**Background**

Builders of inspection, security and field-survey machines need a ready-made moving base, so that they can spend their effort on sensors and arms. We want to supply them with a rugged four-wheel robot base for gravel, wet grass, ramps and building floors. It is driven remotely or by the buyer's software. We are a small sheet-metal and machining shop and plan 150 a year.

**Goals**

- Carry 65 kg, reach 1.5 m/s and turn on the spot.
- Climb and descend 20° fully loaded, with the load's centre of mass up to 100 mm above the mounting surface.
- Run 4.5 h per charge at an average draw of 150 W. The supply is 36 V nominal, to suit the buyers' equipment.
- One person changes the battery outdoors with one hand tool.
- Equipment fastens with M5 screws anywhere along at least 300 mm of level mounting surface, without drilling. That surface lies no more than 420 mm above the ground.
- At least 18 litres of sheltered space for the buyer's electronics.
- A forward camera view for remote driving, and lights at all four corners.

**Constraints**

- At most 620 mm wide, for narrow doors, and 720 mm long.
- Ground clearance of at least 75 mm.
- At most 50 kg with battery, so that two people can lift it.
- Protection to IP54.
- An emergency stop within reach from behind, which removes drive power without relying on software.
- Works cost of at most €6,000 at this volume.
- There is no budget for moulds or press dies. Our deburring tumbler takes pieces up to 300 mm long; anything longer is finished by hand.

**Design reasoning**

**What the ground asks of two motors**

The base comes to 43 kg by the sum of its pieces, so the loaded machine is 108 kg. On a 20° slope it needs 108 × 9.81 × sin 20° = 362 N. With 290 mm tyres that is 362 × 0.145 / 2 = 26 N m per side.

Turning on the spot is harder. Steered front wheels can't do it. Four swivelling wheels can, but a 290 × 97 tyre sweeps a 306 mm circle, and two of those side by side leave 8 mm of the permitted 620 for a hull. So the wheels stay fixed and the base turns by skidding. With a 350 mm wheelbase, a 450 mm track and friction of 0.8, the tyres resist with 4 × 265 × 0.8 × 0.175 = 148 N m. That takes 148 / 0.45 × 0.145 = 48 N m per side. A wheelbase shorter than the track keeps this figure down.

I choose a bought 36 V, 500 W brushless gearmotor with 30:1 planetary gearing, rated at 34.5 N m with a 60 N m peak. The slope lies inside the rating and the turn inside the peak. At 99 rpm the nominal tyre would only just run at 1.5 m/s, and a loaded one rolls on a slightly smaller radius. So the gearmotor turns at 105 rpm, which gives 1.5 m/s down to a radius of 136 mm. At 85% motor efficiency it draws 500 / (36 × 0.85) = 16 A at its rating and, in proportion, 28 A at the peak; the controllers allow 20 and 30 A.

One motor per wheel would avoid a transmission. But each unit is 196 mm long without its shaft, and two in line take 392 mm. At the full 620 mm width there are only 426 mm between the tyres, which leaves 34 mm for shafts, couplings and bearings. Four motors and controllers also spend money that the cost aim doesn't have. I use two, lying crosswise at opposite ends: one drives the front left wheel, the other the rear right. A belt on each side drives the remaining wheel.

**Belts and axles in a closed hull**

A chain is cheap but wants oil and adjustment inside a sealed hull. A 25 mm AT10 belt needs no oil. If one wheel takes all the torque, the 22-tooth pulley pulls 60 / 0.035 = 1710 N, against 2300 N allowed.

The axles stay fixed, so that their housings can seal in round bores. A 16-tooth idler inside the lower run sets the tension. Its slot lets it rise 14 mm from the working position; there it just clears the teeth of the straight run, and the belt goes on without tension. It sits 65 mm from the belted axle, where a given movement takes up more belt than at mid-span.

Each axle runs in two sealed 6205 bearings, 27 mm between centres. The worst case is the loaded machine skidding on two wheels, 530 N each, at peak belt pull. The sideways force, at a friction of 1.0, gives the inner bearing 530 × 145 / 27 = 2.8 kN, and the overhung weight adds 0.68 kN. At right angles the belt gives 1710 × 51.5 / 27 = 3.3 kN. Together that is 4.8 kN, against a static rating of 7.8 kN.

The axles are C45 steel, with keyed 7075 hubs. The gearbox stands on the floor and the axle sits in the side plate, so their errors add up. A rigid coupling would turn that offset into bearing load. An Oldham coupling accepts 1 mm and carries 100 N m, at the price of some backlash. The motor bracket has a long toe: its outer screws stand 96 mm apart, so 60 N m loads them with about 625 N.

**A folded tub between two milled sides**

At 150 a year without moulds, laser and press brake make the large shapes. A welded hull would need straightening and then boring for the axles. Instead, a 3 mm 5052 tub is folded in one piece and closed by two 15 mm 6061 side plates, each milled with the bores for both its axle housings and pocketed to 4 mm. They are screwed in on a bed of sealant. Two 8 mm bulkheads keep wiring off the belts, prop the deck and carry the idlers.

Turned housings, hubs and axles come off the lathe. Small sheet pieces are tumbled. Tub, deck, box, cover and fenders are too long for that, so their flat blanks are brushed to a 0.3 mm edge break before folding and powder coating. Side plates, bulkheads and level rails are over 300 mm too, and are deburred by hand. Foam gaskets are laser cut; under deck, hatches and cover, steel shim rings fix their squeeze from 1.5 to 1 mm. The light diffusers are printed in resin, which avoids a mould.

**The load goes past the deck**

The buyer's electronics sit in a 2 mm sheet box on the deck. Its cover carries two 20 mm slotted rails, which take M5 nuts that slide to any position. Standing the payload in the middle of the deck would bend a 3 mm sheet between the bulkheads. The rails lie near the box's side walls instead, and ten 18 mm feet under those walls stand directly over the side plates. The box's section is about 0.073 m² by 332 mm wide, so 24 litres gross. The router and power converter lift out together on a shelf.

**The battery stays outside**

Forty 21700 cells, ten in series and four in parallel, give 40 × 3.6 × 5 = 720 Wh. The case is 222 × 219 × 78 mm. Inside the hull it would take almost the whole floor between the motors, and every change would mean opening a seal. I hang it on the tail, on a ledge. It is pushed against the hull, then slides 8 mm sideways onto two guide pins and a blind-mating connector. One M6 screw and a spring pin lock it.

Beside it stands a control tower with the stop button, switches and charging socket, all facing the rear. One contact of the stop button breaks the current to the contactor's coil. A second tells the controllers to brake by shorting the motors. Neither needs software.

**Leads, assembly and service**

Battery and signal leads run down the tower, through two grommets and along one bulkhead, with a tube guarding the coupling. Each fender's lights have an M12 plug and its antenna lead a screwed jack, so a fender comes off without cutting anything.

Camera and motors go into the tub first, then the bulkheads with idlers released. Each side plate is built up with axles, pulleys and belt, slid in and screwed, and the belt is tensioned. Electronics, tower, deck, box, fenders, cover, wheels and battery follow. A belt change means lifting the deck and drawing a side, a long job that I accept for the sealed hull.

**Check against the brief**

None of the changes called for below is in the model yet: it still has the 350 mm wheelbase, the 550 mm width and the gearmotors chosen above, and no holding brakes or 36 V outlet.

- Payload of 65 kg: met for the drive and bearings by the figures above; the complete structure is to be load tested.
- 1.5 m/s: not shown for the whole charge. At 105 rpm and 36 V the nominal tyre gives 1.59 m/s, which leaves 6% for the smaller radius of a loaded one and for the battery's falling voltage. The speed near empty must be worked out from the motor's curve; to be tested under load.
- Turning on the spot: met at peak torque with friction of 0.8, as long as the wheelbase stays at 350 mm. At 1.0 it needs the whole peak of 60 N m, so turning on dry, grippy floors is to be tested. Continuous turning on tarmac exceeds the 34.5 N m rating and will heat the motors; how long they stand it must be worked out, and the controllers set to stop them in time.
- 20° slope: missed, though the torque is met. Taking the base's centre of mass at 200 mm, the loaded one is at (65 × 473 + 43 × 200) / 108 = 364 mm. With the payload midway between the wheels and the common centre some 10 mm further back, it tips at about 24°. A payload about 54 mm behind the middle brings that down to 20°, so the handbook allows its centre of mass no more than 20 mm from the middle, and driving on the slope is to be tested. Even 24° is too little: a 25 mm stone under the uphill wheels adds 4°. So the wheelbase must grow by about 70 of the 79 mm of length still free, which raises the angle to about 29°. The controllers are set to start and brake at no more than 0.5 m/s². On the longer wheelbase, with the payload 20 mm back, the centre of mass lies 188 mm ahead of the rear axle; slope and stone take 364 × tan 23.4° = 158 mm of that, and an uphill start another 20. The 10 mm left rest on an estimated centre of mass for the base, which must be worked out piece by piece before the wheelbase is fixed. The stop button's braking escapes this setting: how hard the shorted motors brake must be worked out, and limited to suit, before any base is sold. Turning at a friction of 1.0 then needs 60 × 420 / 350 = 72 N m per side, so gearmotors and controllers must be stronger too, and belts and bearings worked out again.
- 4.5 h: open. 720 / 150 = 4.8 h nominal, which leaves 6% for cold and ageing; to be tested, and if it falls short the battery needs cells of more capacity. 36 V: met at the battery, with 10 × 3.6 V. But the buyer's equipment is fed only through the converter, at 24, 12 and 5 V, so a 36 V outlet must be added ahead of it.
- Battery change: one hex key; handling to be tested.
- Mounting: met, with 351 mm of level rail at 373 mm. The fender handles stand about 20 mm above the rails and the antennas about 110 mm, so a wide payload plate must fit between them.
- 18 litres: met, with over 20 left beside the shelf and its units.
- Camera and corner lights: fitted; view and visibility to be tested.
- Width 550 mm and length about 641 mm: met; the larger hull that slope and brakes call for must stay within 620 and 720 mm.
- Clearance: met, 86.7 mm under the lowest screw heads, of which the loaded tyres may sink 11.7 mm.
- Mass: 43 kg by the sum of the pieces, which is under 50 kg; the first one must be weighed. Brakes, stronger gearmotors and a larger hull come on top, so the 50 kg must be checked again with them.
- IP54: to be tested.
- Emergency stop: met for reach, with the button at the very tail, and for cutting the drive power. Holding on a slope is missed: there is no holding brake, so a stopped base creeps. Each motor must first get a spring-applied brake that holds 26 × 115 / 108 = 28 N m per side, for a base of the full 50 kg, and closes only once the shorted motors have slowed the wheels, as both together could tip the base. It adds mass and current, and the length it needs behind the motor must come from the 70 mm of width still free.
- €6,000: not costed, and still to be, with brakes and stronger gearmotors included. Two motors instead of four, folded sheet and the absence of moulds serve it.

design.py (build123d, millimetres) builds the pieces and their assembly, and ends with product, the parts list, where each made piece names the folder of its shop programs. Its other words: bodies: what moves as one, the first standing still; joins: how the copies of a body hold; joints: a tree, each at 0 in the pose drawn; couples: gears, screws, belts and cables; rolls: how it runs on the floor; cables: drawn only; order: each copy with the way it comes from, and how far; show: about six seconds of the product at work; along: threaded on before the wire is fixed; carries: the load of its use; yearly: how many are made in a year; spec: the ratings, loads, sizes and flows of such a product; drives: what moves each axis; tools: tool points with their payload. Part 1 of 5:

FILE: design.py
"""Four-wheel skid-steer robot base: drive base with control tower, battery, electronics box and lit fenders.

The nose points to -y and +x is the robot's left side. The origin lies on the floor, midway between the wheels.
"""
import math
from collections import namedtuple
from functools import cache

from build123d import *


SIDES = (1, -1)  # left, right
X, Y, Z = Vector(1, 0, 0), Vector(0, 1, 0), Vector(0, 0, 1)
PITCH = {3: 0.5, 4: 0.7, 5: 0.8, 6: 1, 8: 1.25}  # ISO coarse threads
CLEAR = {3: 3.4, 4: 4.5, 5: 5.5, 6: 6.6, 8: 9}  # clearance holes
TAP_DRILL = {3: 2.5, 4: 3.3, 5: 4.2, 6: 5, 8: 6.8}
CLINCH = {3: (4.2, 6.3, 1.5), 4: (5.4, 7.9, 2)}  # self-clinching nuts: shank, body, height
STANDOFF = {3: (4.2, 4), 4: (7.1, 5)}  # blind self-clinching standoffs: barrel, thread depth
CAP_HEAD, CAP_KEY = {3: 5.5, 4: 7, 5: 8.5, 6: 10, 8: 13}, {3: 2.5, 4: 3, 5: 4, 6: 5, 8: 6}  # ISO 4762
BUTTON_HEAD, BUTTON_KEY = {3: 5.7, 4: 7.6, 5: 9.5, 6: 10.5}, {3: 2, 4: 2.5, 5: 3, 6: 4}  # ISO 7380
SHIM = {3: 6, 4: 8}  # DIN 988: outside
WASHER_T = 1.6  # ISO 7089, M6 and M8
LOCK_NUT = {3: (5.5, 4), 4: (7, 5)}  # ISO 10511: across flats, height
RIVET_D, RIVET_HOLE, RIVET_EDGE, RIVET_LAP = 3.2, 3.3, 10, 18
LID_EDGE = 10.5  # from a corner to the M3 screws of tower and battery
RIVET_NUT, RIVET_NUT_L, RIVET_NUT_HEAD = {6: 9, 8: 11}, 18, 1  # closed-end rivet nuts: hole; length as set; head
SHEET, PLATE = 2, 3  # the two gauges of 5052; each is bent at a radius of one thickness
EDGE_BREAK = 0.3  # brushed onto the blanks of sheet pieces that are too large to tumble
EDGE_FREE = 25  # on shorter edges, in the bend reliefs, and round screw holes the break is not drawn
GASKET, GASKET_GAP = 1.5, 1  # EPDM foam, free and squeezed; a DIN 988 shim ring round each screw sets the gap
PIN_FOAM, INTERFACE_FOAM = 8, 6  # free; gaps of 6 and 4 squeeze them by 25 and 33 %

# Wheels
WHEELBASE, TRACK, AXLE_Z = 350, 450, 145
TYRE_HALF, TREAD_DEPTH, TREAD_PITCHES, TREAD_ROW, TREAD_GROOVE = 48.5, 5, 54, 22.5, 3.5
TYRE_BULGE, CROWN_HALF, CROWN_DROP, TREAD_BLOCK, TREAD_SWEEP = 106, 42, 6, 12, 4.5
RIM_WELL, RIM_LIP, RIM_HALF, RIM_T = 49, 65, 34.5, 2
WHEEL_PCD, VALVE_R, VALVE_Z = 70, 38, 9

# Hull
HALF, NOSE_Y, TAIL_Y = 170, -262, 220
FLOOR_Z, BROW_Z, CHIN_Y, RIM_Z = 90, 124, -208, 187
SOLE_Z, DECK_Z = FLOOR_Z + PLATE, RIM_Z + GASKET_GAP
LEDGE_LIP, LIP_SCREW = 25, 16  # return flanges under the deck
SIDE_T, SIDE_WALL, SIDE_RIM, POCKET_R = 15, 4, 15, 8
SIDE_X, EDGE_X = HALF - SIDE_T, 160
SIDE_GAP, SIDE_LIP_GAP, SIDE_LEAD = 0.5, 0.7, 1  # room for bends, coats and sealant at nose, chin and tail, and under the lips; lead-in
SIDE_POCKETS = [(-134, -52), (52, 134)]  # from y to y
EDGE_THREAD, EDGE_DRILL = 10.5, 12.5  # depths of the tapped holes in plate edges
FACE_THREAD, FACE_DRILL = 10.5, 12  # those in the side plates' faces are blind too
NOSE_SCREW_Z, TAIL_SCREW_Z = (133.5, 173.5), (112, 170)
FLOOR_SCREW_Y, DECK_SCREW_Y = (-150, -50, 50, 150), (-212, -120, 0, 85, 150)
NOSE_DECK_X, TAIL_DECK_X = (-75, 75), (-125, 0, 125)
ACCESSORY_X, ACCESSORY_Z = (70.5, 140.5), 156
BULKHEAD_X, BULKHEAD_T, BULKHEAD_HALF, BULKHEAD_EAR = 113, 8, 145, 157
BULKHEAD_DECK_Y, BULKHEAD_FLOOR_Y = (-150, 0, 150), (-110, 110)
BULKHEAD_WINDOWS = ((-76, 112), (55, 70))  # middle, length; the short one leaves a web for the idler
HATCH_X, HATCH_Y, HATCH_W, HATCH_L, HATCH_LAP = 56, (-98, 108), 52, 62, 11
PORT_X, PORT_Z, PORT_D = -101, (121, 170), 18  # cable ports to the tower
LOOM_Z, LOOM_CLIP_Y, LOOM_D = (110, 178.5), ((138.5,), (80, 120)), 14  # the two looms, under and over the coupling guard
PIN_X, PIN_D, PIN_H, PIN_STUD = -145, 8, 18, 6  # pins that locate the box

# Camera window
WINDOW_W, WINDOW_H, WINDOW_R = 102, 34, 3
BEZEL_W, BEZEL_H, BEZEL_T, BEZEL_BOSS = 120, 49, 6, 2.5
BEZEL_SCREWS = [(-54, 0), (54, 0), (-25, 20.5), (25, 20.5), (-25, -20.5), (25, -20.5)]
EYE_W, EYE_H, EYE_UP, LENS_X = 92, 17, 5.5, (1, 20, 26)
EYE_RIM = 4  # the camera's shoulder on its gasket
BEZEL_CAMERA_HOLES = [(-55, 11), (55, 11)]

# Axle cartridge, measured outward from the robot's middle
# 108 kg skidding on two wheels and the belt's peak pull put 4.8 kN on a bearing, whose static rating is 7.8 kN
BEARING_D, BEARING_OD, BEARING_W, INNER_RING = 25, 52, 15, 33.6  # 6205-2RS
HOUSING_X, SPIGOT_D, SHOULDER_D, SHOULDER_T = 156, 60, 42, 1
FLANGE_D, FLANGE_T, FLANGE_PCD, BARREL_D = 84, 7, 73, 62
FLANGE_TURN = 65  # from the top towards the hull's end, so that the screws miss those in the side plate's edges
SPACER_L, SPACER_D, SPACER_BORE = 12, 32, 25.1  # between the inner rings
INNER_BEARING_X = HOUSING_X
OUTER_BEARING_X = INNER_BEARING_X + BEARING_W + SPACER_L
SHOULDER_X = OUTER_BEARING_X + BEARING_W
BORE_GROOVE, BORE_SLOT, SHAFT_GROOVE, SHAFT_SLOT = 55, 2.15, 23.9, 1.3  # DIN 472 52 and DIN 471 25
BORE_CLIP, SHAFT_CLIP, IDLER_CLIP = (BORE_GROOVE, 2, -4.7, -6.7), (SHAFT_GROOVE, 1.2, 3, 4.4), (11.5, 1, 1.8, 3.3)  # groove, thickness, width, lugs
SEAL_D, SEAL_OD, SEAL_W = 32, 45, 6
SEAL_LEAD_D, SEAL_LEAD_L = 29.2, 3  # the DIN 3760 cone over which the lip comes on from the wheel's end
HOUSING_END = SHOULDER_X + SHOULDER_T + SEAL_W
ORING_X, ORING_D, ORING_CORD, ORING_GROOVE, ORING_SLOT = 164, 56, 2, 56.8, 2.7
HUB_X, AXLE_END, HUB_SEAT = 206, 230.5, 25
IDLE_START, DRIVE_START = 129, 105
SLIP, TIGHT = 0.02, 0.01  # a keyed seat lies under its size, a k5 bearing seat over it
BOND = 0.03  # play for retaining compound
GEARBOX_KEY, AXLE_KEY = (6, 6, 3.5, 2.8), (8, 7, 4, 3.3)  # DIN 6885 A: width, height, depth in shaft, depth in hub
IDLE_KEY, DRIVE_KEY, WHEEL_KEY, MOTOR_KEY = (142, 22), (130, 45), (218, 22), (90.5, 25)  # middle, length
HUB_D, HUB_BOSS, HUB_FLANGE_X, HUB_END = 90, 44, 211, 231
DISC_X = TRACK / 2 - RIM_T
END_PLATE_D, END_PCD, END_THREAD, END_DRILL = 34, 15, 11, 14
END_PLATE_T = 6  # it bridges the hub's bore and stands clear of the axle's end

# Belt drive: AT10, 920 long and 25 wide, on pulleys of 22 teeth; the peak of 60 N m pulls 1710 N
BELT_PITCH, BELT_TEETH, BELT_W, BELT_BACK, BELT_LAND, BELT_X = 10, 92, 25, 1.1, 0.91, 139
TOOTH_TIP, TOOTH_H, TOOTH_FLANK, TOOTH_PLAY = 5, 2.5, 25, 0.25
PULLEY_TEETH, PULLEY_FACE, PULLEY_FLANGE, PULLEY_FLANGE_D, PULLEY_RECESS = 22, 27, 1.5, 74, 48
PULLEY_R, PULLEY_END = PULLEY_TEETH * BELT_PITCH / (2 * math.pi), BELT_X + PULLEY_FACE / 2 + PULLEY_FLANGE
BUSH_D, BUSH_L, BUSH_TAPER, BUSH_SCREW_D, BUSH_SCREW_L = 38, 22, 4, 6.35, 13  # taper bush 1108
IDLER_TEETH, IDLER_W, IDLER_BORE, IDLER_COLLAR, IDLER_SHOULDER = 16, 26, 12, 20, 15  # it runs inside the belt, on the teeth
IDLER_Y, IDLER_DROP = 110, 20.5  # towards the idle axle, where it takes up more belt; below the axles as tensioned
IDLER_TRAVEL, IDLER_RELEASE = 17, 14  # the slot, and how much of it lies above
IDLER_GROOVE, IDLER_SLOT, IDLER_THREAD, IDLER_DRILL = 11.5, 1.1, 12.5, 15  # DIN 471 12; M8 hole
IDLER_R = IDLER_TEETH * BELT_PITCH / (2 * math.pi)
IDLER_START, IDLER_SEAT, IDLER_END = BULKHEAD_X + BULKHEAD_T / 2, BELT_X - IDLER_W / 2, 154.7

# Gearmotor: 80 mm frame with a 60 spigot, a 20 shaft and four M6 on a 70 circle
MOTOR_D, GEARBOX_L, MOTOR_L, ENCODER_D, ENCODER_L, RATIO = 80, 90, 86, 44, 20, 30
MOTOR_FACE_X, MOTOR_SPIGOT, MOTOR_PCD, MOTOR_SHAFT_D, MOTOR_SHAFT = 74, 60, 70, 20, 30
BRACKET_T, BRACKET_R, BRACKET_CHAMFER, BRACKET_FEET = 10, 41, 11, (21, -27, -75)
SPIGOT_SEAT, GUARD_SEAT, GUARD_GLUE = 3.5, 5, 0.2  # depths of the bracket's two recesses; play for the glue
TOE_L, TOE_H = 85, 22  # the bracket's toe spreads the 60 N m over the floor
BUFFER_X, BUFFER_D, BUFFER_H = 80, 20, 13  # under the motor's free end

# Oldham coupling, which takes up to 1 mm of offset between gearbox and axle, and its guard
COUPLING_X, COUPLING_D, COUPLING_BOSS, COUPLING_L, COUPLING_FLANGE, COUPLING_SCREW = 104.5, 50, 44, 24, 9, 12.5
SLIDER_T, SLIDER_BORE, SLIDER_LUG, SLIDER_LUG_H, SLIDER_FLOAT = 5, 28, 10, 6, 0.3
SLIDER_PLAY = 0.1  # at each flank of a lug, which slides greased in its hub's slot
COUPLING_FACE = SLIDER_T / 2 + SLIDER_FLOAT
GUARD_D, GUARD_WALL, GUARD_L = 56, 1.5, 42

# Electronics on the hull floor: middle, then hole pattern
CONTROLLER_AT, CONTROLLER_HOLES = [(-45, -90), (5, 90)], (60, 60)
CONTACTOR_AT, CONTACTOR_HOLES = (-52, 88), (0, 54)
FUSES_AT, FUSES_HOLES = (62, 104), (0, 36)
COMPUTER_AT, COMPUTER_HOLES = (70, -52), (49, 58)
COMPUTER_FACE, NETWORK_PORT, USB_PORTS = 54.5, (-18, 9), [(0, 13.5), (18, 13.5), (18, 5)]  # its sockets face the tail: across, up
USB_PLUG, NETWORK_PLUG = (12, 4.5, 12, 16, 8, 28), (11.7, 8, 14, 14, 11, 22)  # width, height and length of the nose, then of the grip
IMU_AT, IMU_HOLES = (16, -90), (0, 26)
BOARD_AT, BOARD_W, BOARD_L, BOARD_T, BOARD_HOLES = (-23, 0), 124, 100, 1.6, (114, 90)
BOARD_PLUGS = {"supply": (45, 42), "bus": (33.5, 42), "coil": (22, 42), "stop": (4, 42), "button": (-16, 42),
               "computer": (16, -42), "serial": (0, -42), "can": (-18, -42), "box": (-39, -42)}
BOARD_POST, UNIT_THREAD = 10, 7

# Electronics box, cover and rails
BOX_HALF, BOX_Z, BOX_FOOT_Y, BOX_NOSE_Y, BOX_TAIL_Y = 168, 197, -268, -308, 216
BOX_LIP, BOX_SCREW = 22, 11.5  # flanges under the cover
BOX_MOUNT_X, BOX_MOUNT_Y = 90, (-140, 0, 140)
FOOT_D, FOOT_BORE = 18, 10.5  # feet under the side walls take the payload straight to the side plates
BOX_FRONT_RIVETS, BOX_REAR_RIVETS, BOX_FLOOR_RIVETS = (32, 62, 92), (233, 273, 313), (-110, 0, 110)
SOCKET_Z, SOCKET_THREAD, SOCKET_FLANGE, PLUG_HOLE = 262, 16, 1.5, 26  # the fenders' M12 connectors
PLUG_D, PLUG_L, PLUG_RING_L, PLUG_REACH, PLUG_LEADS = 19, 55, 14, 8.5, 2.7
FEED_Y, FEED_Z = 130, 312  # where the antenna leads enter the box
TOP_Z, KINK_Y, FALL, COVER_NOSE_Y = 353, -163, 16, -311
LIP_Z, LIP_V_Z, LIP_V_HALF, REAR_LIP = 297, 286, 67, 15
COVER_SIDE_Y, COVER_SLOPE_SCREW, COVER_NOSE_X, COVER_TAIL_X = (-104, 16, 136), 44, (-115, 115), (-118, 0, 118)
RAIL, RAIL_X, RAIL_END_Y, RAIL_FRONT_L = 20, 135, 188, 130
RAIL_SLOT, RAIL_LIP, RAIL_ROOM, RAIL_DEEP, RAIL_CORE = 6.2, 1.8, 11.5, 6.5, 4.2  # 20 x 20 profile, slot 6
RAIL_SCREW_Y, RAIL_SCREW_DOWN = (-110, 20, 150), (50, 105)
JOINER_L, JOINER_W, JOINER_SCREWS = 42, 18, (12, 32)
BADGE, BADGE_DOWN, BADGE_T = 27, 130, 0.5
SHELF_W, SHELF_L, SHELF_EDGE, SHELF_HOLES, SHELF_Z = 260, 240, 14, (230, 210), BOX_Z + 12
ROUTER_AT, ROUTER_HOLES, CONVERTER_AT, CONVERTER_HOLES = (-58, -20), (70, 90), (56, 0), (70, 130)
ROUTER_JACKS = (24, -40)

# Fenders
FENDER_X, FENDER_Z, FENDER_FALL, CREASE_X, FENDER_FLANGE_Z = HALF + PLATE, 351.5, 12.5, 245.5, 326
KNEE_X, KNEE_Z, TONGUE_X, TONGUE_Z, TONGUE_HALF, ARCH_R = 275, 210, 256, 121, 20, 151
SKIRT_FRONT, SKIRT_REAR, SKIRT_END_Y = (-209, 320), (279, 321), 283
TIP_X, TIP_R, NOTCH_X, NOTCH_Y, FENDER_TAIL_Y = 187, 8, 192, 234, (297, 304)
TONGUE_STUD_Z = (138, 154)
POST_HALF, POST_TOP, POST_WAIST, POST_FOOT, ARM_Y, ARM_Z, TAB_Z = 50, 346, 168, 101, -20, 158, (129, 163)
POST_SCREWS, POST_RIVET_Y, POST_RIVET_Z, POST_RIVET_D = [(-41, 177), (41, 177), (6, 110)], (-36, -12, 12, 36), 336, 4.8
RIB_L, RIB_Z, RIB_END = 126, 316, 8  # the inner flange runs on under the tip and props it
CLIP_Y, CLIP_Z, CLIP_OUT = (-150, -75, 100, 200), 333, 4  # clips that keep the light leads off the tyres
LIGHT_H, LIGHT_W, LIGHT_WALL, STRIP_SLOT, STRIP_W, LIGHT_SEAT, LIGHT_PROUD = 15, 21, 5, 3, 10, 7, 2
FRONT_STRIP_L, REAR_STRIP_L, LED_PITCH = 84, 42, 7
HANDLE_SPAN, HANDLE_H, HANDLE_W, HANDLE_T, HANDLE_LEAN = 117, 45, 21, 12, 13
HANDLE_Y, HANDLE_OUT, HANDLE_THREAD = 46, 19, 9.5
ANTENNA_OUT, ANTENNA_Y, ANTENNA_KNUCKLE, ANTENNA_L, ANTENNA_LEAN, ANTENNA_SWING = 15.5, 170, 29, 127, 34, 11
SMA_D, SMA_PITCH, SMA_HOLE, SMA_L, SMA_BACK, SMA_NUT = 6.35, 0.706, 6.5, 11, 10, 2.5  # SMA bulkhead jack, 1/4-36
BLANK_OUT, BLANK_Y, BLANK_HOLE, BLANK_HEAD = 45, 230, 8, 11  # the plugged spare hole

# Control tower
TOWER_OUT, TOWER_IN, TOWER_FOOT, TOWER_TOP = -172, -83, 105, 332
TOWER_BACK, TOWER_KNEE, TOWER_CROWN = 300, 215, 276
TOWER_X = (TOWER_OUT + TOWER_IN) / 2
TOWER_BOLTS = [(-EDGE_X, TAIL_SCREW_Z[0]), (-EDGE_X, TAIL_SCREW_Z[1]), (-126, 145)]
TOWER_SCREW_Z, TOWER_TOP_SCREW_Y = (299, 238, 188, 129), 246
TOWER_LIP, TOWER_LIP_SCREW_X, TOWER_LIP_SCREW_Z = 23, 26.5, 317.5
PANEL_HOLE, BARREL, BARREL_L = 22.3, 22, 12  # M22 x 1.5 panel devices
STOP_Z, SWITCH_Z, SWITCH_OFF, SWITCH_TURN, CHARGE_Z, USB_Y = 314, 268, 17, 30, 233, 242
LINK_Y, LINK_Z, LINK_FLANGE, LINK_NOSE = 248, 279, 2.5, 4  # the battery's connector
LINK_BORE, LINK_INSERT = 16, 13.8  # the plug's insert floats in a rubber collar
INTERFACE_Z, INTERFACE_W, INTERFACE_H, INTERFACE_HOLES = 268, 34, 52, (30, 64)
GUIDE_Y, GUIDE_Z, GUIDE_D, GUIDE_COLLAR, GUIDE_L = 240, (119, 301), 8, 12, 11.5  # one pin at the foot, one beside the connector
GUIDE_PLAY, GUIDE_TAPER, GUIDE_TIP = 0.4, 3, 3
GUIDE_THREAD = (7.5, 9.5)  # tapped, drilled
PLATE_W, PLATE_H, PLATE_X, PLATE_Z = 42, 15, TOWER_X + 12, 122  # nameplates
PLATE_OUT, PLATE_Y = 57, 278

# Battery
BATTERY_IN, BATTERY_OUT, BATTERY_FOOT, BATTERY_TOP, BATTERY_BACK = -78, 144, 107, 326, 298
BATTERY_HANDLE_Y = 266
BATTERY_X = (BATTERY_IN + BATTERY_OUT) / 2
BATTERY_SCREW_X, BATTERY_SCREW_Z = (-90, -45, 0, 45, 90), (136, 178, 220, 262, 304)
BATTERY_TOP_SCREW_Y, BATTERY_EAR_Z = (243, 275), 168
VENT_Y, VENT_Z, VENT_HOLE, VENT_D = 255, 200, 6, 12  # in the lee of the tower
CELL_D, CELL_L, CELL_PITCH, CELL_COLUMNS, CELL_ROWS, CELL_Y, PACK_Z = 21.5, 70, 23.5, 8, 5, 224, 197  # 21700
HOLDER_W, HOLDER_H, HOLDER_POSTS, HOLDER_FIRST, HOLDER_GAP, STRAP_T = 192, 142, (141, 130), 16, 35, 0.3
BMS_Z, BMS_HOLES, BMS_POST = 287, (110, 0), 8
CELL_CAP, CELL_CAP_D, INSULATOR_HOLE, BARRIER_T = 0.4, 10, 11, 0.5
TAIL_L = 38  # of the end straps, from the middle of the top row

# Battery mount: the battery is pushed up to the tail, then slid towards the tower
BATTERY_SLIDE = 8
LEDGE_L, LEDGE_W, LEDGE_T, LEDGE_SCREW_X, LEDGE_SCREW_Z = 190, 70, 12, (-75, 0, 75), 101.5
LEDGE_ROOT, LEDGE_BLADE = 20, 4
HOOK_X, HOOK_Y, HOOK_SLOT, HOOK_MOUTH, HOOK_FLARE = 70, 30, 8, 16, 14  # a screw head under the battery follows an L in the ledge and hooks behind it
KEEPER_X, KEEPER_W, KEEPER_T, KEEPER_FOOT, KEEPER_TOP = BATTERY_OUT + BATTERY_SLIDE, 20, 15, 107.5, 174.5
LUG_Y, LUG_W, LUG_T, LUG_FOOT, LUG_TOP, LUG_SCREW_Z = TAIL_Y + KEEPER_T, 20, 16, 117, 159, (121, 155)
LOCK_X, LOCK_Z, PLUNGER_Z = 158, 147, 128


def sin(degrees):
    return math.sin(math.radians(degrees))


def cos(degrees):
    return math.cos(math.radians(degrees))


def tan(degrees):
    return math.tan(math.radians(degrees))


def ring(diameter, count, start=0):
    """Points evenly round a circle."""
    return [(diameter / 2 * cos(start + 360 * k / count), diameter / 2 * sin(start + 360 * k / count)) for k in range(count)]


def grid(middle, spacing):
    """The two or four holes of a pattern."""
    return sorted({(middle[0] + i * spacing[0] / 2, middle[1] + j * spacing[1] / 2) for i in SIDES for j in SIDES})


def seat(point, way, across=None):
    """A place whose z axis points along way."""
    return Plane(origin=point, z_dir=way, x_dir=across).location


def opposite(place):
    """The same place on the right side."""
    plane, flip = Plane(place), lambda v: Vector(-v.X, v.Y, v.Z)
    return seat(flip(plane.origin), flip(plane.z_dir), -flip(plane.x_dir))


def both(*places):
    return [*places, *map(opposite, places)]


def spot(plane, u, v, w=0):
    return plane.from_local_coords((u, v, w))


def arch_point(y, angle):
    """A point on the wheel arch round the axle at y."""
    return y + ARCH_R * cos(angle), AXLE_Z + ARCH_R * sin(angle)


def arch_tangent(y, point, turn):
    """The angle at which a line from point touches the wheel arch."""
    dy, dz = point[0] - y, point[1] - AXLE_Z
    return math.degrees(math.atan2(dz, dy) + turn * math.acos(ARCH_R / math.hypot(dy, dz)))


def belt_marks(end):
    """How far from the middle of its upper run the belt leaves the driven pulley (1) or the idle one (-1), meets the idler, and lies lowest."""
    reach, step = WHEELBASE / 2 + end * IDLER_Y, PULLEY_R - IDLER_R
    run = math.sqrt(reach ** 2 + IDLER_DROP ** 2 - step ** 2)
    slope = math.atan2(IDLER_DROP, reach) - math.atan2(step, run)
    leave = WHEELBASE / 2 + PULLEY_R * (math.pi - slope)
    return leave, leave + run, leave + run + IDLER_R * slope


IDLER_Z, BELT_LOW = AXLE_Z - IDLER_DROP, belt_marks(-1)[2]
BELT_L = BELT_LOW + belt_marks(1)[2]  # stretched by its pretension
IDLER_PHASE = math.degrees(BELT_LOW % BELT_PITCH / IDLER_R)  # the idler stands turned so far to meet the belt's teeth
TOOTH_PHASE = math.degrees(-WHEELBASE / 2 % BELT_PITCH / PULLEY_R)  # each pulley stands turned so far to meet the belt's teeth

# Slanted faces; their z axes point out of the robot
SLOPE = Plane((0, KINK_Y, TOP_Z), X, (0, -sin(FALL), cos(FALL)))
BOX_TOP = TOP_Z - SHEET - GASKET_GAP
BOX_SLOPE = Plane((0, KINK_Y + (TOP_Z - BOX_TOP) * tan(FALL / 2), BOX_TOP), X, SLOPE.z_dir)
BOX_DOWN = (BOX_SLOPE.origin.Y - BOX_NOSE_Y) / cos(FALL)
BOX_RISE = spot(BOX_SLOPE, 0, -BOX_DOWN) - Vector(0, BOX_FOOT_Y, BOX_Z)
BOX_FRONT = Plane((0, BOX_FOOT_Y, BOX_Z), X, X.cross(BOX_RISE))
TOWER_RISE = Vector(0, TOWER_CROWN - TOWER_BACK, TOWER_TOP - TOWER_KNEE)
CONSOLE = Plane((0, TOWER_BACK, TOWER_KNEE), X, TOWER_RISE.cross(X))
SHOULDER = Plane((FENDER_X, 0, FENDER_Z), (cos(FENDER_FALL), 0, -sin(FENDER_FALL)), (sin(FENDER_FALL), 0, cos(FENDER_FALL)))
TIP = Plane((FENDER_X, KINK_Y, FENDER_Z), X, SLOPE.z_dir)
TONGUE = Plane((TONGUE_X, 0, TONGUE_Z), Y, Y.cross(Vector(KNEE_X - TONGUE_X, 0, KNEE_Z - TONGUE_Z)))
CREASE_Z = FENDER_Z - (CREASE_X - FENDER_X) * tan(FENDER_FALL)
CREASE_DOWN, TIP_DOWN = (FENDER_Z - CREASE_Z) / sin(FALL), (KINK_Y - COVER_NOSE_Y) / cos(FALL)
SHOULDER_W = (CREASE_X - FENDER_X) / cos(FENDER_FALL)


def console(x, z, out=0):
    """The point of the tower's leaning panel at that height."""
    return Vector(x, TOWER_BACK, TOWER_KNEE) + TOWER_RISE * ((z - TOWER_KNEE) / TOWER_RISE.Z) + CONSOLE.z_dir * out


def tower_face(x, z, out=0):
    """A point of the tower's rear, and the way it faces."""
    return (console(x, z, out), CONSOLE.z_dir) if z > TOWER_KNEE else (Vector(x, TOWER_BACK + out, z), Y)


def tongue(y, z, out=0):
    return spot(TONGUE, y, (z - TONGUE_Z) / TONGUE.y_dir.Z, out)


# The corner lights, each in the plane of the facet that it hangs under: its lit edge runs along x, and the body lies towards +y
TIP_EDGE = (spot(TIP, TIP_X - FENDER_X, -TIP_DOWN, -SHEET), spot(TIP, CREASE_X - FENDER_X, -CREASE_DOWN, -SHEET))
TAIL_EDGE = (spot(SHOULDER, SHOULDER_W, FENDER_TAIL_Y[1], -SHEET), spot(SHOULDER, (NOTCH_X - FENDER_X) / cos(FENDER_FALL), FENDER_TAIL_Y[0], -SHEET))
FRONT_LIGHT = Plane(TIP_EDGE[0], TIP_EDGE[1] - TIP_EDGE[0], TIP.z_dir)
REAR_LIGHT = Plane(TAIL_EDGE[0], TAIL_EDGE[1] - TAIL_EDGE[0], SHOULDER.z_dir)
FRONT_LIGHT_L, REAR_LIGHT_L = (TIP_EDGE[1] - TIP_EDGE[0]).length, (TAIL_EDGE[1] - TAIL_EDGE[0]).length
FRONT_LIGHT_STUDS, REAR_LIGHT_STUDS = [(30, 14.5), (85, 14.5)], [(14, 13.5), (40, 13.5)]

# Hole patterns that several pieces share
NOSE_SCREWS = [(s * EDGE_X, NOSE_Y, z) for s in SIDES for z in NOSE_SCREW_Z]
TAIL_SCREWS = [(EDGE_X, TAIL_Y, z) for z in TAIL_SCREW_Z]
FLOOR_SCREWS = [(s * EDGE_X, y, FLOOR_Z) for s in SIDES for y in FLOOR_SCREW_Y]
BULKHEAD_SCREWS = [(s * BULKHEAD_X, y, FLOOR_Z) for s in SIDES for y in BULKHEAD_FLOOR_Y]
BRACKET_SCREWS = [(s * (MOTOR_FACE_X + BRACKET_T / 2), -s * (WHEELBASE / 2 + y), FLOOR_Z) for s in SIDES for y in BRACKET_FEET]
UNIT_SCREWS = [(*p, FLOOR_Z) for at, holes in [*[(at, CONTROLLER_HOLES) for at in CONTROLLER_AT], (CONTACTOR_AT, CONTACTOR_HOLES), (FUSES_AT, FUSES_HOLES), (IMU_AT, IMU_HOLES)] for p in grid(at, holes)]
LIP_NUTS = [(x, NOSE_Y + LIP_SCREW) for x in NOSE_DECK_X] + [(x, TAIL_Y - LIP_SCREW) for x in TAIL_DECK_X]
BOX_FEET = [(s * EDGE_X, y) for s in SIDES for y in DECK_SCREW_Y]
DECK_SCREWS = LIP_NUTS + BOX_FEET + [(s * BULKHEAD_X, y) for s in SIDES for y in BULKHEAD_DECK_Y]
BOX_PINS = [(PIN_X, s * WHEELBASE / 2) for s in SIDES]
BOX_MOUNTS = [(s * BOX_MOUNT_X, y) for s in SIDES for y in BOX_MOUNT_Y]
HATCH_SCREWS = [(0, s * (HATCH_L - HATCH_LAP) / 2) for s in SIDES]
ACCESSORY_NUTS = [(s * x, NOSE_Y, ACCESSORY_Z) for s in SIDES for x in ACCESSORY_X]
PORTS = [(PORT_X, TAIL_Y, z) for z in PORT_Z]
LEDGE_SCREWS = [(BATTERY_X + x, TAIL_Y, LEDGE_SCREW_Z) for x in LEDGE_SCREW_X]
LEVEL_SIDE_SCREWS = [Vector(s * (BOX_HALF - BOX_SCREW), y, BOX_TOP) for s in SIDES for y in COVER_SIDE_Y]
LEVEL_TAIL_SCREWS = [Vector(x, BOX_TAIL_Y - BOX_SCREW, BOX_TOP) for x in COVER_TAIL_X]
SLOPE_SIDE_SCREWS = [spot(BOX_SLOPE, s * (BOX_HALF - BOX_SCREW), -COVER_SLOPE_SCREW) for s in SIDES]
SLOPE_NOSE_SCREWS = [spot(BOX_SLOPE, x, BOX_SCREW + 1 - BOX_DOWN) for x in COVER_NOSE_X]
LEVEL_RAIL_SCREWS = [Vector(s * RAIL_X, y, TOP_Z) for s in SIDES for y in RAIL_SCREW_Y]
SLOPE_RAIL_SCREWS = [spot(SLOPE, s * RAIL_X, -down) for s in SIDES for down in RAIL_SCREW_DOWN]
FRONT_RIVETS = [spot(BOX_FRONT, s * BOX_HALF, up, -RIVET_EDGE) for s in SIDES for up in BOX_FRONT_RIVETS]
REAR_RIVETS = [Vector(s * BOX_HALF, BOX_TAIL_Y - RIVET_EDGE, z) for s in SIDES for z in BOX_REAR_RIVETS]
FRONT_FLOOR_RIVETS = [Vector(x, BOX_FOOT_Y + RIVET_EDGE - 1, BOX_Z) for x in BOX_FLOOR_RIVETS]
REAR_FLOOR_RIVETS = [Vector(x, BOX_TAIL_Y - RIVET_EDGE, BOX_Z) for x in BOX_FLOOR_RIVETS]
LIGHT_SOCKETS = [Vector(s * BOX_HALF, 0, SOCKET_Z) for s in SIDES]
FEEDS = [Vector(s * BOX_HALF, FEED_Y, FEED_Z) for s in SIDES]
TOWER_FACE_SCREWS = [tower_face(TOWER_OUT + LID_EDGE, z) for z in TOWER_SCREW_Z]
TOWER_SIDE_SCREWS = [tower_face(TOWER_IN, z, -LID_EDGE)[0] for z in TOWER_SCREW_Z] + [Vector(TOWER_IN, TOWER_TOP_SCREW_Y, TOWER_TOP - LID_EDGE)]
TOWER_LIP_SCREWS = [Vector(TOWER_X + s * TOWER_LIP_SCREW_X, TAIL_Y, TOWER_LIP_SCREW_Z) for s in SIDES]
CONSOLE_HOLES = [console(TOWER_X, STOP_Z), console(TOWER_X + SWITCH_OFF, SWITCH_Z), console(TOWER_X - SWITCH_OFF, SWITCH_Z), console(TOWER_X, CHARGE_Z)]
INTERFACE_SCREWS = [(x, TAIL_Y, z) for x, z in grid((TOWER_X, INTERFACE_Z), INTERFACE_HOLES)]
BATTERY_FRONT_SCREWS = [Vector(BATTERY_X + x, TAIL_Y, BATTERY_TOP - LID_EDGE) for x in BATTERY_SCREW_X]
BATTERY_BACK_SCREWS = [Vector(BATTERY_X + x, BATTERY_BACK, BATTERY_FOOT + LID_EDGE) for x in BATTERY_SCREW_X]
BATTERY_INNER_SCREWS = [Vector(BATTERY_IN, BATTERY_BACK - LID_EDGE, z) for z in BATTERY_SCREW_Z]
BATTERY_OUTER_SCREWS = ([Vector(BATTERY_OUT, BATTERY_BACK - LID_EDGE, z) for z in BATTERY_SCREW_Z] + [Vector(BATTERY_OUT, TAIL_Y + LID_EDGE, z) for z in BATTERY_SCREW_Z[1:]]
                        + [Vector(BATTERY_OUT, y, BATTERY_TOP - LID_EDGE) for y in BATTERY_TOP_SCREW_Y])
LUG_SCREWS = [(BATTERY_OUT, LUG_Y + LUG_T / 2, z) for z in LUG_SCREW_Z]
HOOK_SCREW = (BATTERY_X + HOOK_X, TAIL_Y + HOOK_Y, BATTERY_FOOT)
PACK_POSTS = [(x, TAIL_Y, z) for x, z in grid((BATTERY_X, PACK_Z), HOLDER_POSTS)]
BMS_POSTS = [(x, TAIL_Y, z) for x, z in grid((BATTERY_X, BMS_Z), BMS_HOLES)]
CELLS = [((i - (CELL_COLUMNS - 1) / 2) * CELL_PITCH, (j - (CELL_ROWS - 1) / 2) * CELL_PITCH) for i in range(CELL_COLUMNS) for j in range(CELL_ROWS)]
BATTERY_HANDLE = Vector(BATTERY_X, BATTERY_HANDLE_Y, BATTERY_TOP)
FENDER_HANDLE_HOLES = [spot(SHOULDER, HANDLE_OUT, HANDLE_Y + s * HANDLE_SPAN / 2) for s in SIDES]
ANTENNA_HOLE, SPARE_HOLE = spot(SHOULDER, ANTENNA_OUT, ANTENNA_Y), spot(SHOULDER, BLANK_OUT, BLANK_Y)
PLUG_PINS = ring(5.5, 4, 45) + [(0, 0)]
POST_RIVETS = [(HALF, y, POST_RIVET_Z) for y in POST_RIVET_Y]


# ---------------------------------------------------------------- features

Wall = namedtuple("Wall", "plane t solid bends")  # the plane is the sheet's outer face, and its z axis points into the metal


def wall(outline, t, inward, rounds=None, setback=0):
    """Adds a flat wall of sheet. A corner given as [point, corner] is reached by an arc through that point; rounds gives corners a radius."""
    corners = [Vector(p[1] if isinstance(p, list) else p) for p in outline]
    plane = Plane(sum(corners, Vector()) / len(corners), corners[1] - corners[0], inward)
    flat = lambda p: tuple(plane.to_local_coords(Vector(p)))[:2]
    with BuildSketch(plane) as face:
        with BuildLine():
            for start, step, end in zip(corners, outline[1:] + outline[:1], corners[1:] + corners[:1]):
                ThreePointArc(flat(start), flat(step[0]), flat(end)) if isinstance(step, list) else Line(flat(start), flat(end))
        make_face()
        for k, radius in (rounds or {}).items():
            fillet(face.vertices().sort_by_distance(flat(corners[k]))[0], radius)
        if setback:
            with Locations(flat(corners[0])):
                Rectangle(2000, 2 * setback, mode=Mode.SUBTRACT)
    solid = extrude(face.sketch, amount=t, dir=inward, mode=Mode.PRIVATE)
    add(solid)
    return Wall(plane, t, solid, [])


def flange(parent, outline, rounds=None, short=(0, 0), relief=0):
    """Folds a wall inward from an edge of parent. The outline's first two corners lie on that edge, at the sharp outside corner;
    the bend is shorter than they by short. With relief, the parent is notched so far beside the bend and otherwise left whole."""
    t, inward = parent.t, parent.plane.z_dir
    start, end = Vector(outline[0]), Vector(outline[1])
    along = (end - start).normalized()
    square = lambda v: (v - along * v.dot(along)).normalized()
    out, away = square(start - parent.plane.origin), square(Vector(outline[2]) - start)
    angle = math.degrees(math.atan2(away.dot(inward), away.dot(out)))
    setback = 2 * t * tan(angle / 2)
    start, end = start + along * short[0], end - along * short[1]
    reach = along * (relief or 1000)
    strip = Face(Wire.make_polygon([start - reach - out * setback, end + reach - out * setback, end + reach + out, start - reach + out]))
    add(Solid.extrude(strip, inward * t) & parent.solid.solid(), mode=Mode.SUBTRACT)
    root = start - out * setback
    section = Face(Wire.make_polygon([root, root + end - start, root + end - start + inward * t, root + inward * t]))
    parent.bends.append(Solid.revolve(section, angle, Axis(root + inward * 2 * t, out.cross(inward))))
    add(parent.bends)
    return wall(outline, t, inward * cos(angle) - out * sin(angle), rounds, setback)


def tab(parent, start, end, way, length, **more):
    """A plain flange with rounded corners."""
    start, end, step = Vector(start), Vector(end), Vector(way).normalized() * length
    return flange(parent, [start, end, end + step, start + step], {2: 3, 3: 3}, **more)


def pierce(sheet, d, points):
    """Round holes through one wall."""
    with BuildSketch(sheet.plane) as holes:
        with Locations(*[tuple(sheet.plane.to_local_coords(Vector(p)))[:2] for p in points]):
            Circle(d / 2)
    extrude(holes.sketch, amount=sheet.t, mode=Mode.SUBTRACT)


def cutout(sheet, point, width, height, radius):
    """A window through one wall; its width runs along x."""
    plane = Plane(Vector(point).project_to_plane(sheet.plane), X, sheet.plane.z_dir)
    with BuildSketch(plane) as window:
        RectangleRounded(width, height, radius)
    extrude(window.sketch, amount=sheet.t, mode=Mode.SUBTRACT)


def break_edges(sheet, size):
    """Chamfers outline and windows on both sides of a sheet piece, from its largest wall across every bend. Size 0 leaves it as the laser cuts it."""
    if not size:
        return
    faces, free = sheet.faces(), []
    skin = list(faces.sort_by(SortBy.AREA)[-2:])
    for face in skin:
        for edge in [edge for edge in face.edges() if not edge.is_closed]:
            beyond = next(f for f in faces if f != face and edge in f.edges())
            if face.normal_at(edge @ 0.5).dot(beyond.normal_at(edge @ 0.5)) < 0.5:
                free.append(edge)
            elif beyond not in skin:
                skin.append(beyond)
    chamfer([edge for edge in free if edge.length > EDGE_FREE], size)


def turned(*profile, mode=Mode.ADD):
    """Revolves a profile of (radius, z) points about the z axis."""
    with BuildSketch(Plane.XZ) as section:
        Polygon(*profile, align=None)
    revolve(section.sketch, Axis.Z, mode=mode)


def disc(d, low, high, at=((0, 0),), mode=Mode.ADD):
    """Upright cylinders from low to high."""
    with Locations(*[(x, y, (low + high) / 2) for x, y in at]):
        Cylinder(d / 2, high - low, mode=mode)


def block(width, length, low, high, at=((0, 0),), radius=0, mode=Mode.ADD):
    """Upright blocks from low to high."""
    with BuildSketch(Plane.XY.offset(low)) as plan:
        with Locations(*at):
            RectangleRounded(width, length, radius) if radius else Rectangle(width, length)
    extrude(plan.sketch, amount=high - low, mode=mode)


def tapped(holes):
    """Blind tapped holes, each (mouth, way in, size, thread depth, drill depth), with the drill's point."""
    for mouth, way, d, thread, deep in holes:
        core = TAP_DRILL[d] / 2
        with BuildPart(mode=Mode.PRIVATE) as hole:
            turned((0, 0), (d / 2, 0), (d / 2, thread), (core, thread), (core, deep), (0, deep + core / tan(59)))
        add(seat(mouth, way) * hole.part, mode=Mode.SUBTRACT)


def keyseat(shaft, key, middle, length):
    """A DIN 6885 keyseat with round ends, on the +x side of a shaft along z."""
    with BuildSketch(Plane((shaft / 2 - key[2], 0, middle), Z, X)) as slot:
        SlotOverall(length, key[0])
    extrude(slot.sketch, amount=key[1], mode=Mode.SUBTRACT)


def keyway(bore, key, low, high):
    """A DIN 6885 keyway through a hub, on its +x side."""
    block(bore / 2 + key[3], key[0], low, high, [((bore / 2 + key[3]) / 2, 0)], mode=Mode.SUBTRACT)


def hexagon(across, low, high, mode=Mode.ADD):
    with BuildSketch(Plane.XY.offset(low)) as plan:
        RegularPolygon(across / 2, 6, major_radius=False)
    extrude(plan.sketch, amount=high - low, mode=mode)


# ---------------------------------------------------------------- hull

def make_tub(edge_break=EDGE_BREAK):
    with BuildPart() as tub:
        across = lambda y, z: [(-HALF, y, z), (HALF, y, z)]
        floor = wall(across(CHIN_Y, FLOOR_Z) + across(TAIL_Y, FLOOR_Z)[::-1], PLATE, Z)
        chin = flange(floor, across(CHIN_Y, FLOOR_Z) + across(NOSE_Y, BROW_Z)[::-1])
        nose = flange(chin, across(NOSE_Y, BROW_Z) + across(NOSE_Y, RIM_Z)[::-1])
        tail = flange(floor, across(TAIL_Y, FLOOR_Z) + across(TAIL_Y, RIM_Z)[::-1])
        nose_lip = flange(nose, across(NOSE_Y, RIM_Z) + across(NOSE_Y + LEDGE_LIP, RIM_Z)[::-1])
        tail_lip = flange(tail, across(TAIL_Y, RIM_Z) + across(TAIL_Y - LEDGE_LIP, RIM_Z)[::-1])
        pierce(nose_lip, CLINCH[4][0], [(x, y, RIM_Z) for x, y in LIP_NUTS if y < 0])
        pierce(tail_lip, CLINCH[4][0], [(x, y, RIM_Z) for x, y in LIP_NUTS if y > 0])
        cutout(nose, (0, NOSE_Y, ACCESSORY_Z), WINDOW_W, WINDOW_H, WINDOW_R)
        pierce(nose, CLEAR[3], [(x, NOSE_Y, ACCESSORY_Z + z) for x, z in BEZEL_SCREWS])
        pierce(nose, RIVET_NUT[6], ACCESSORY_NUTS)
        pierce(nose, CLEAR[4], NOSE_SCREWS)
        pierce(floor, CLEAR[4], FLOOR_SCREWS + BULKHEAD_SCREWS + UNIT_SCREWS)
        pierce(floor, CLEAR[6], BRACKET_SCREWS)
        pierce(floor, STANDOFF[3][0], [(*p, FLOOR_Z) for p in grid(BOARD_AT, BOARD_HOLES) + grid(COMPUTER_AT, COMPUTER_HOLES)])
        pierce(tail, CLEAR[4], TAIL_SCREWS + [(x, TAIL_Y, z) for x, z in TOWER_BOLTS[:2]])
        pierce(tail, CLINCH[4][0], [(x, TAIL_Y, z) for x, z in TOWER_BOLTS[2:]])
        pierce(tail, CLEAR[5], LEDGE_SCREWS)
        pierce(tail, PORT_D, PORTS)
        break_edges(tub, edge_break)
    return tub.part


def side_outline():
    """The tub's inside less the gap for sealant, as (y, z), with a step under each return flange. The plate stands on the floor."""
    rise, inset = math.degrees(math.atan2(BROW_Z - FLOOR_Z, CHIN_Y - NOSE_Y)), PLATE + SIDE_GAP
    under, step = RIM_Z - PLATE - SIDE_LIP_GAP, LEDGE_LIP + 1
    with BuildSketch() as outline:
        Polygon((CHIN_Y + PLATE * tan(rise / 2) + SIDE_GAP / sin(rise), SOLE_Z), (TAIL_Y - inset, SOLE_Z), (TAIL_Y - inset, under), (NOSE_Y + inset, under),
                (NOSE_Y + inset, BROW_Z + inset * tan(45 - rise / 2)), align=None)
        fillet(outline.vertices(), PLATE + 1)
        ramp = 2 * PLATE
        Polygon((NOSE_Y + step, under), (TAIL_Y - step, under), (TAIL_Y - step - ramp, RIM_Z), (NOSE_Y + step + ramp, RIM_Z), align=None)
        fillet([v for v in outline.vertices() if abs(v.Y - under) < 0.01 and NOSE_Y + step - 0.1 < v.X < TAIL_Y - step + 0.1], POCKET_R)
    return outline.sketch


def side_pockets():
    """Lightening pockets as (y0, y1, z0, z1)."""
    low, high = SOLE_Z + SIDE_RIM, RIM_Z - SIDE_RIM
    return [(*ends, low, high) for ends in SIDE_POCKETS] + [(-32, 32, low + 12, high)]


def side_holes(side):
    """The tapped holes in a side plate's edges."""
    x, inset, usual = side * EDGE_X, PLATE + SIDE_GAP, (4, EDGE_THREAD, EDGE_DRILL)
    holes = [((x, NOSE_Y + inset, z), Y, *usual) for z in NOSE_SCREW_Z] + [((x, TAIL_Y - inset, z), -Y, *usual) for z in TAIL_SCREW_Z]
    return holes + [((x, y, SOLE_Z), Z, *usual) for y in FLOOR_SCREW_Y] + [((x, y, RIM_Z), -Z, *usual) for y in DECK_SCREW_Y]


def side_face_holes():
    """Blind tapped holes for the bearing housings and the fender post, as (y, z, size)."""
    return [(s * (WHEELBASE / 2 + y), AXLE_Z + z, 6) for s in SIDES for z, y in ring(FLANGE_PCD, 4, FLANGE_TURN)] + [(y, z, 5) for y, z in POST_SCREWS]

def side_plate(side):
    inner = Plane.YZ.offset(side * SIDE_X)
    with BuildPart() as plate:
        extrude(inner * side_outline(), amount=SIDE_T, dir=X * side)
        chamfer(plate.faces().sort_by(Axis((0, 0, 0), X * side))[0].edges(), SIDE_LEAD)  # leads the plate into the tub, and takes the bead of sealant
        with BuildSketch(inner):
            for y0, y1, z0, z1 in side_pockets():
                with Locations(((y0 + y1) / 2, (z0 + z1) / 2)):
                    RectangleRounded(y1 - y0, z1 - z0, POCKET_R)
        extrude(amount=side * (SIDE_T - SIDE_WALL), mode=Mode.SUBTRACT)
        with BuildSketch(inner):
            with Locations(*[(s * WHEELBASE / 2, AXLE_Z) for s in SIDES]):
                Circle(SPIGOT_D / 2)
        extrude(amount=side * SIDE_T, mode=Mode.SUBTRACT)
        mouths = plate.edges().filter_by(GeomType.CIRCLE).filter_by(lambda e: abs(e.radius - SPIGOT_D / 2) < 0.01 and abs(abs(e.arc_center.X) - HALF) < 0.01)
        chamfer(mouths, 1)  # lead-in for the spigot's O-ring
        tapped(side_holes(side) + [((side * HALF, y, z), -X * side, d, FACE_THREAD, FACE_DRILL) for y, z, d in side_face_holes()])
    return plate.part


def make_left_side_plate():
    return side_plate(1)


def make_right_side_plate():
    return side_plate(-1)


def bulkhead_holes():
    usual = (4, EDGE_THREAD, EDGE_DRILL)
    return [((0, y, RIM_Z), -Z, *usual) for y in BULKHEAD_DECK_Y] + [((0, y, SOLE_Z), Z, *usual) for y in BULKHEAD_FLOOR_Y]


def make_bulkhead():
    """Stands between belt and wiring, props the deck and carries the idler."""
    with BuildPart() as bulkhead:
        with BuildSketch(Plane.YZ) as outline:
            half = [(BULKHEAD_HALF, SOLE_Z), (BULKHEAD_HALF, RIM_Z - 26), (BULKHEAD_EAR, RIM_Z - 16), (BULKHEAD_EAR, RIM_Z)]
            Polygon(*half, *[(-y, z) for y, z in half[::-1]], align=None)
            fillet(outline.vertices(), 2)
            for middle, length in BULKHEAD_WINDOWS:
                with Locations((middle, (SOLE_Z + RIM_Z) / 2 + 2)):
                    RectangleRounded(length, 58, 10, mode=Mode.SUBTRACT)
            with Locations((IDLER_Y, IDLER_Z + IDLER_RELEASE - IDLER_TRAVEL / 2)):
                SlotCenterToCenter(IDLER_TRAVEL, CLEAR[8], rotation=90, mode=Mode.SUBTRACT)
        extrude(amount=BULKHEAD_T / 2, both=True)
        tapped(bulkhead_holes())
    return bulkhead.part


def make_deck(edge_break=EDGE_BREAK):
    with BuildPart() as deck:
        block(2 * HALF, TAIL_Y - NOSE_Y, 0, PLATE, [(0, (NOSE_Y + TAIL_Y) / 2)], 2)
        disc(CLEAR[4], 0, PLATE, DECK_SCREWS, Mode.SUBTRACT)
        disc(CLINCH[4][0], 0, PLATE, BOX_PINS, Mode.SUBTRACT)
        disc(RIVET_NUT[6], 0, PLATE, BOX_MOUNTS, Mode.SUBTRACT)
        block(HATCH_W - HATCH_LAP - 3, HATCH_L - 2 * HATCH_LAP - 2, 0, PLATE, [(HATCH_X, y) for y in HATCH_Y], 4, Mode.SUBTRACT)
        disc(CLINCH[3][0], 0, PLATE, [(HATCH_X + x, middle + y) for middle in HATCH_Y for x, y in HATCH_SCREWS], Mode.SUBTRACT)
        break_edges(deck, edge_break)
    return deck.part


def make_deck_gasket():
    """A frame on the hull's rim, with a strip on each bulkhead."""
    with BuildPart() as gasket:
        middle, length = (NOSE_Y + TAIL_Y) / 2, TAIL_Y - NOSE_Y
        block(2 * HALF, length - 8, 0, GASKET, [(0, middle)], 2)
        block(2 * SIDE_X - 2, length - 2 * LEDGE_LIP, 0, GASKET, [(0, middle)], 3, Mode.SUBTRACT)
        block(BULKHEAD_T + 4, length - 2 * LEDGE_LIP, 0, GASKET, [(s * BULKHEAD_X, middle) for s in SIDES])
        disc(SHIM[4] + 0.2, 0, GASKET, DECK_SCREWS, Mode.SUBTRACT)
    return gasket.part


def make_hatch():
    with BuildPart() as hatch:
        block(HATCH_W, HATCH_L, 0, SHEET, radius=6)
        disc(CLEAR[3], 0, SHEET, HATCH_SCREWS, Mode.SUBTRACT)
    return hatch.part


def make_hatch_gasket():
    with BuildPart() as gasket:
        block(HATCH_W, HATCH_L, 0, GASKET, radius=6)
        block(HATCH_W - HATCH_LAP - 3, HATCH_L - 2 * HATCH_LAP - 2, 0, GASKET, radius=4, mode=Mode.SUBTRACT)
        disc(SHIM[3] + 0.2, 0, GASKET, HATCH_SCREWS, Mode.SUBTRACT)
    return gasket.part


def make_camera_gasket():
    with BuildPart() as gasket:
        block(EYE_W + 2 * EYE_RIM, EYE_H + 2 * EYE_RIM, 0, GASKET, radius=4)
        block(EYE_W, EYE_H, 0, GASKET, radius=3.5, mode=Mode.SUBTRACT)
    return gasket.part


def make_interface_gasket():
    """Closes the gap between tower and box round the sockets."""
    with BuildPart() as gasket:
        block(INTERFACE_HOLES[0] + 28, INTERFACE_HOLES[1] + 26, 0, INTERFACE_FOAM, radius=8)
        block(INTERFACE_HOLES[0] + 10, INTERFACE_HOLES[1] + 8, 0, INTERFACE_FOAM, radius=3, mode=Mode.SUBTRACT)
    return gasket.part


def make_pin_gasket():
    """Closes the box's floor round a box pin."""
    with BuildPart() as gasket:
        disc(3 * PIN_D, 0, PIN_FOAM)
        disc(PIN_D, 0, PIN_FOAM, mode=Mode.SUBTRACT)
    return gasket.part


def box_pin_profile():
    r, relief = PIN_D / 2, 1.45
    return [(0, PIN_H), (r - 2, PIN_H), (r, PIN_H - 4), (r, 0), (relief, 0), (relief, -2), (2, -2), (2, 0.5 - PIN_STUD), (1.5, -PIN_STUD), (0, -PIN_STUD)]


def make_box_pin():
    """Screws into the deck and leads the box onto its mounts."""
    with BuildPart() as pin:
        turned(*box_pin_profile())
    return pin.part


def make_camera_bezel():
    """The boss fills the front plate's window; z points forward."""
    with BuildPart() as bezel:
        block(BEZEL_W, BEZEL_H, -BEZEL_T, 0, radius=3)
        block(WINDOW_W - 1, WINDOW_H - 1, 0, BEZEL_BOSS, radius=WINDOW_R)
        block(EYE_W, EYE_H, -BEZEL_T, BEZEL_BOSS, [(0, EYE_UP)], 3.5, Mode.SUBTRACT)
        disc(3, -BEZEL_T, 0, BEZEL_SCREWS + BEZEL_CAMERA_HOLES, Mode.SUBTRACT)
    return bezel.part


# ---------------------------------------------------------------- drive; the turned pieces have z outward from the robot's middle

def housing_outside():
    """From the outer end to the inner end, as (radius, z)."""
    spigot, groove = (SPIGOT_D - 2 * SLIP) / 2, ORING_GROOVE / 2
    return [(BARREL_D / 2 - 1, HOUSING_END), (BARREL_D / 2, HOUSING_END - 1), (BARREL_D / 2, HALF + FLANGE_T), (FLANGE_D / 2 - 0.5, HALF + FLANGE_T),
            (FLANGE_D / 2, HALF + FLANGE_T - 0.5), (FLANGE_D / 2, HALF), (spigot, HALF), (spigot, ORING_X + ORING_SLOT / 2), (groove, ORING_X + ORING_SLOT / 2),
            (groove, ORING_X - ORING_SLOT / 2), (spigot, ORING_X - ORING_SLOT / 2), (spigot, HOUSING_X + 1), (spigot - 1, HOUSING_X)]


def make_bearing_housing():
    """A 52 H7 bore takes both bearings from inboard: the outer one lies between shoulder and DIN 472 circlip; the inner one finds its own place,
    and retaining compound keeps it from creeping. The lip seal has a seat of its own, and stops on the same shoulder."""
    bore, web, seal = BEARING_OD / 2, SHOULDER_D / 2, SEAL_OD / 2
    with BuildPart() as housing:
        turned(*housing_outside(), (bore + 0.5, HOUSING_X), (bore, HOUSING_X + 1), (bore, SHOULDER_X), (web, SHOULDER_X), (web, SHOULDER_X + SHOULDER_T), (seal, SHOULDER_X + SHOULDER_T),
               (seal, HOUSING_END - 1), (seal + 0.4, HOUSING_END))
        disc(BEARING_OD + BOND, HOUSING_X, OUTER_BEARING_X, mode=Mode.SUBTRACT)
        disc(BORE_GROOVE, OUTER_BEARING_X - BORE_SLOT, OUTER_BEARING_X, mode=Mode.SUBTRACT)
        disc(CLEAR[6], HALF, HALF + FLANGE_T, ring(FLANGE_PCD, 4), Mode.SUBTRACT)
    return housing.part


def make_bearing_spacer():
    """Lies between the inner rings, so that no press force goes through the balls."""
    outer, inner = SPACER_D / 2, SPACER_BORE / 2
    with BuildPart() as spacer:
        turned((inner, 0), (outer, 0), (outer, SPACER_L - 0.3), (outer - 0.3, SPACER_L), (inner + 0.5, SPACER_L), (inner, SPACER_L - 0.5))
    return spacer.part


def axle_profile(start):
    """From the wheel end to the inner end, as (radius, z)."""
    hub, land, bearing, keyed = (HUB_SEAT - SLIP) / 2, SEAL_D / 2, (BEARING_D + TIGHT) / 2, (BEARING_D - SLIP) / 2
    slot = INNER_BEARING_X - SHAFT_SLOT
    return [(hub - 0.5, AXLE_END), (hub, AXLE_END - 0.5), (hub, HUB_X), (SEAL_LEAD_D / 2, HUB_X), (land, HUB_X - SEAL_LEAD_L), (land, SHOULDER_X),
            (bearing, SHOULDER_X), (bearing, INNER_BEARING_X), (SHAFT_GROOVE / 2, INNER_BEARING_X), (SHAFT_GROOVE / 2, slot), (keyed, slot), (keyed, start + 1), (keyed - 1, start)]


def axle_end_holes():
    return [((*p, AXLE_END), -Z, 5, END_THREAD, END_DRILL) for p in ring(END_PCD, 3, 60)]


def axle(start, key):
    with BuildPart() as shaft:
        turned((0, AXLE_END), *axle_profile(start), (0, start))
        keyseat(BEARING_D, AXLE_KEY, *key)
        keyseat(HUB_SEAT, AXLE_KEY, *WHEEL_KEY)
        tapped(axle_end_holes())
    return shaft.part


def make_drive_axle():
    """Reaches on through the pulley into the coupling."""
    return axle(DRIVE_START, DRIVE_KEY)


def make_idle_axle():
    return axle(IDLE_START, IDLE_KEY)


def make_hub():
    """The pilot centres the rim."""
    pilot, bore, rim = (HUB_BOSS - 0.1) / 2, HUB_SEAT / 2, HUB_D / 2
    with BuildPart() as hub:
        turned((bore + 0.5, HUB_X), (HUB_BOSS / 2 - 0.5, HUB_X), (HUB_BOSS / 2, HUB_X + 0.5), (HUB_BOSS / 2, HUB_FLANGE_X), (rim - 0.5, HUB_FLANGE_X), (rim, HUB_FLANGE_X + 0.5),
               (rim, DISC_X - 1), (rim - 1, DISC_X), (pilot, DISC_X), (pilot, HUB_END - 1), (pilot - 1, HUB_END), (bore + 0.5, HUB_END), (bore, HUB_END - 0.5), (bore, HUB_X + 0.5))
        keyway(HUB_SEAT, AXLE_KEY, HUB_X, HUB_END)
        disc(8, HUB_FLANGE_X, DISC_X, ring(WHEEL_PCD, 4, 45), Mode.SUBTRACT)
    return hub.part


def make_end_plate():
    with BuildPart() as plate:
        disc(END_PLATE_D, 0, END_PLATE_T)
        disc(CLEAR[5], 0, END_PLATE_T, ring(END_PCD, 3, 60), Mode.SUBTRACT)
    return plate.part


def make_coupling_guard():
    """A tube round the coupling, which keeps the looms off it."""
    with BuildPart() as guard:
        disc(GUARD_D, 0, GUARD_L)
        disc(GUARD_D - 2 * GUARD_WALL, 0, GUARD_L, mode=Mode.SUBTRACT)
    return guard.part


def bracket_outline():
    """About the axle; x points up."""
    foot = SOLE_Z - AXLE_Z
    with BuildSketch() as outline:
        with BuildLine():
            Polyline((0, BRACKET_R), (foot + BRACKET_CHAMFER, BRACKET_R), (foot, BRACKET_R - BRACKET_CHAMFER), (foot, -TOE_L), (foot + TOE_H, -TOE_L), (foot + TOE_H, -BRACKET_R), (0, -BRACKET_R))
            ThreePointArc((0, -BRACKET_R), (BRACKET_R, 0), (0, BRACKET_R))
        make_face()
        fillet(outline.vertices().sort_by_distance((foot + TOE_H, -BRACKET_R))[0], POCKET_R)
    return outline.sketch


def bracket_holes():
    return [((SOLE_Z - AXLE_Z, y, BRACKET_T / 2), X, 6, 14.5, 17) for y in BRACKET_FEET]
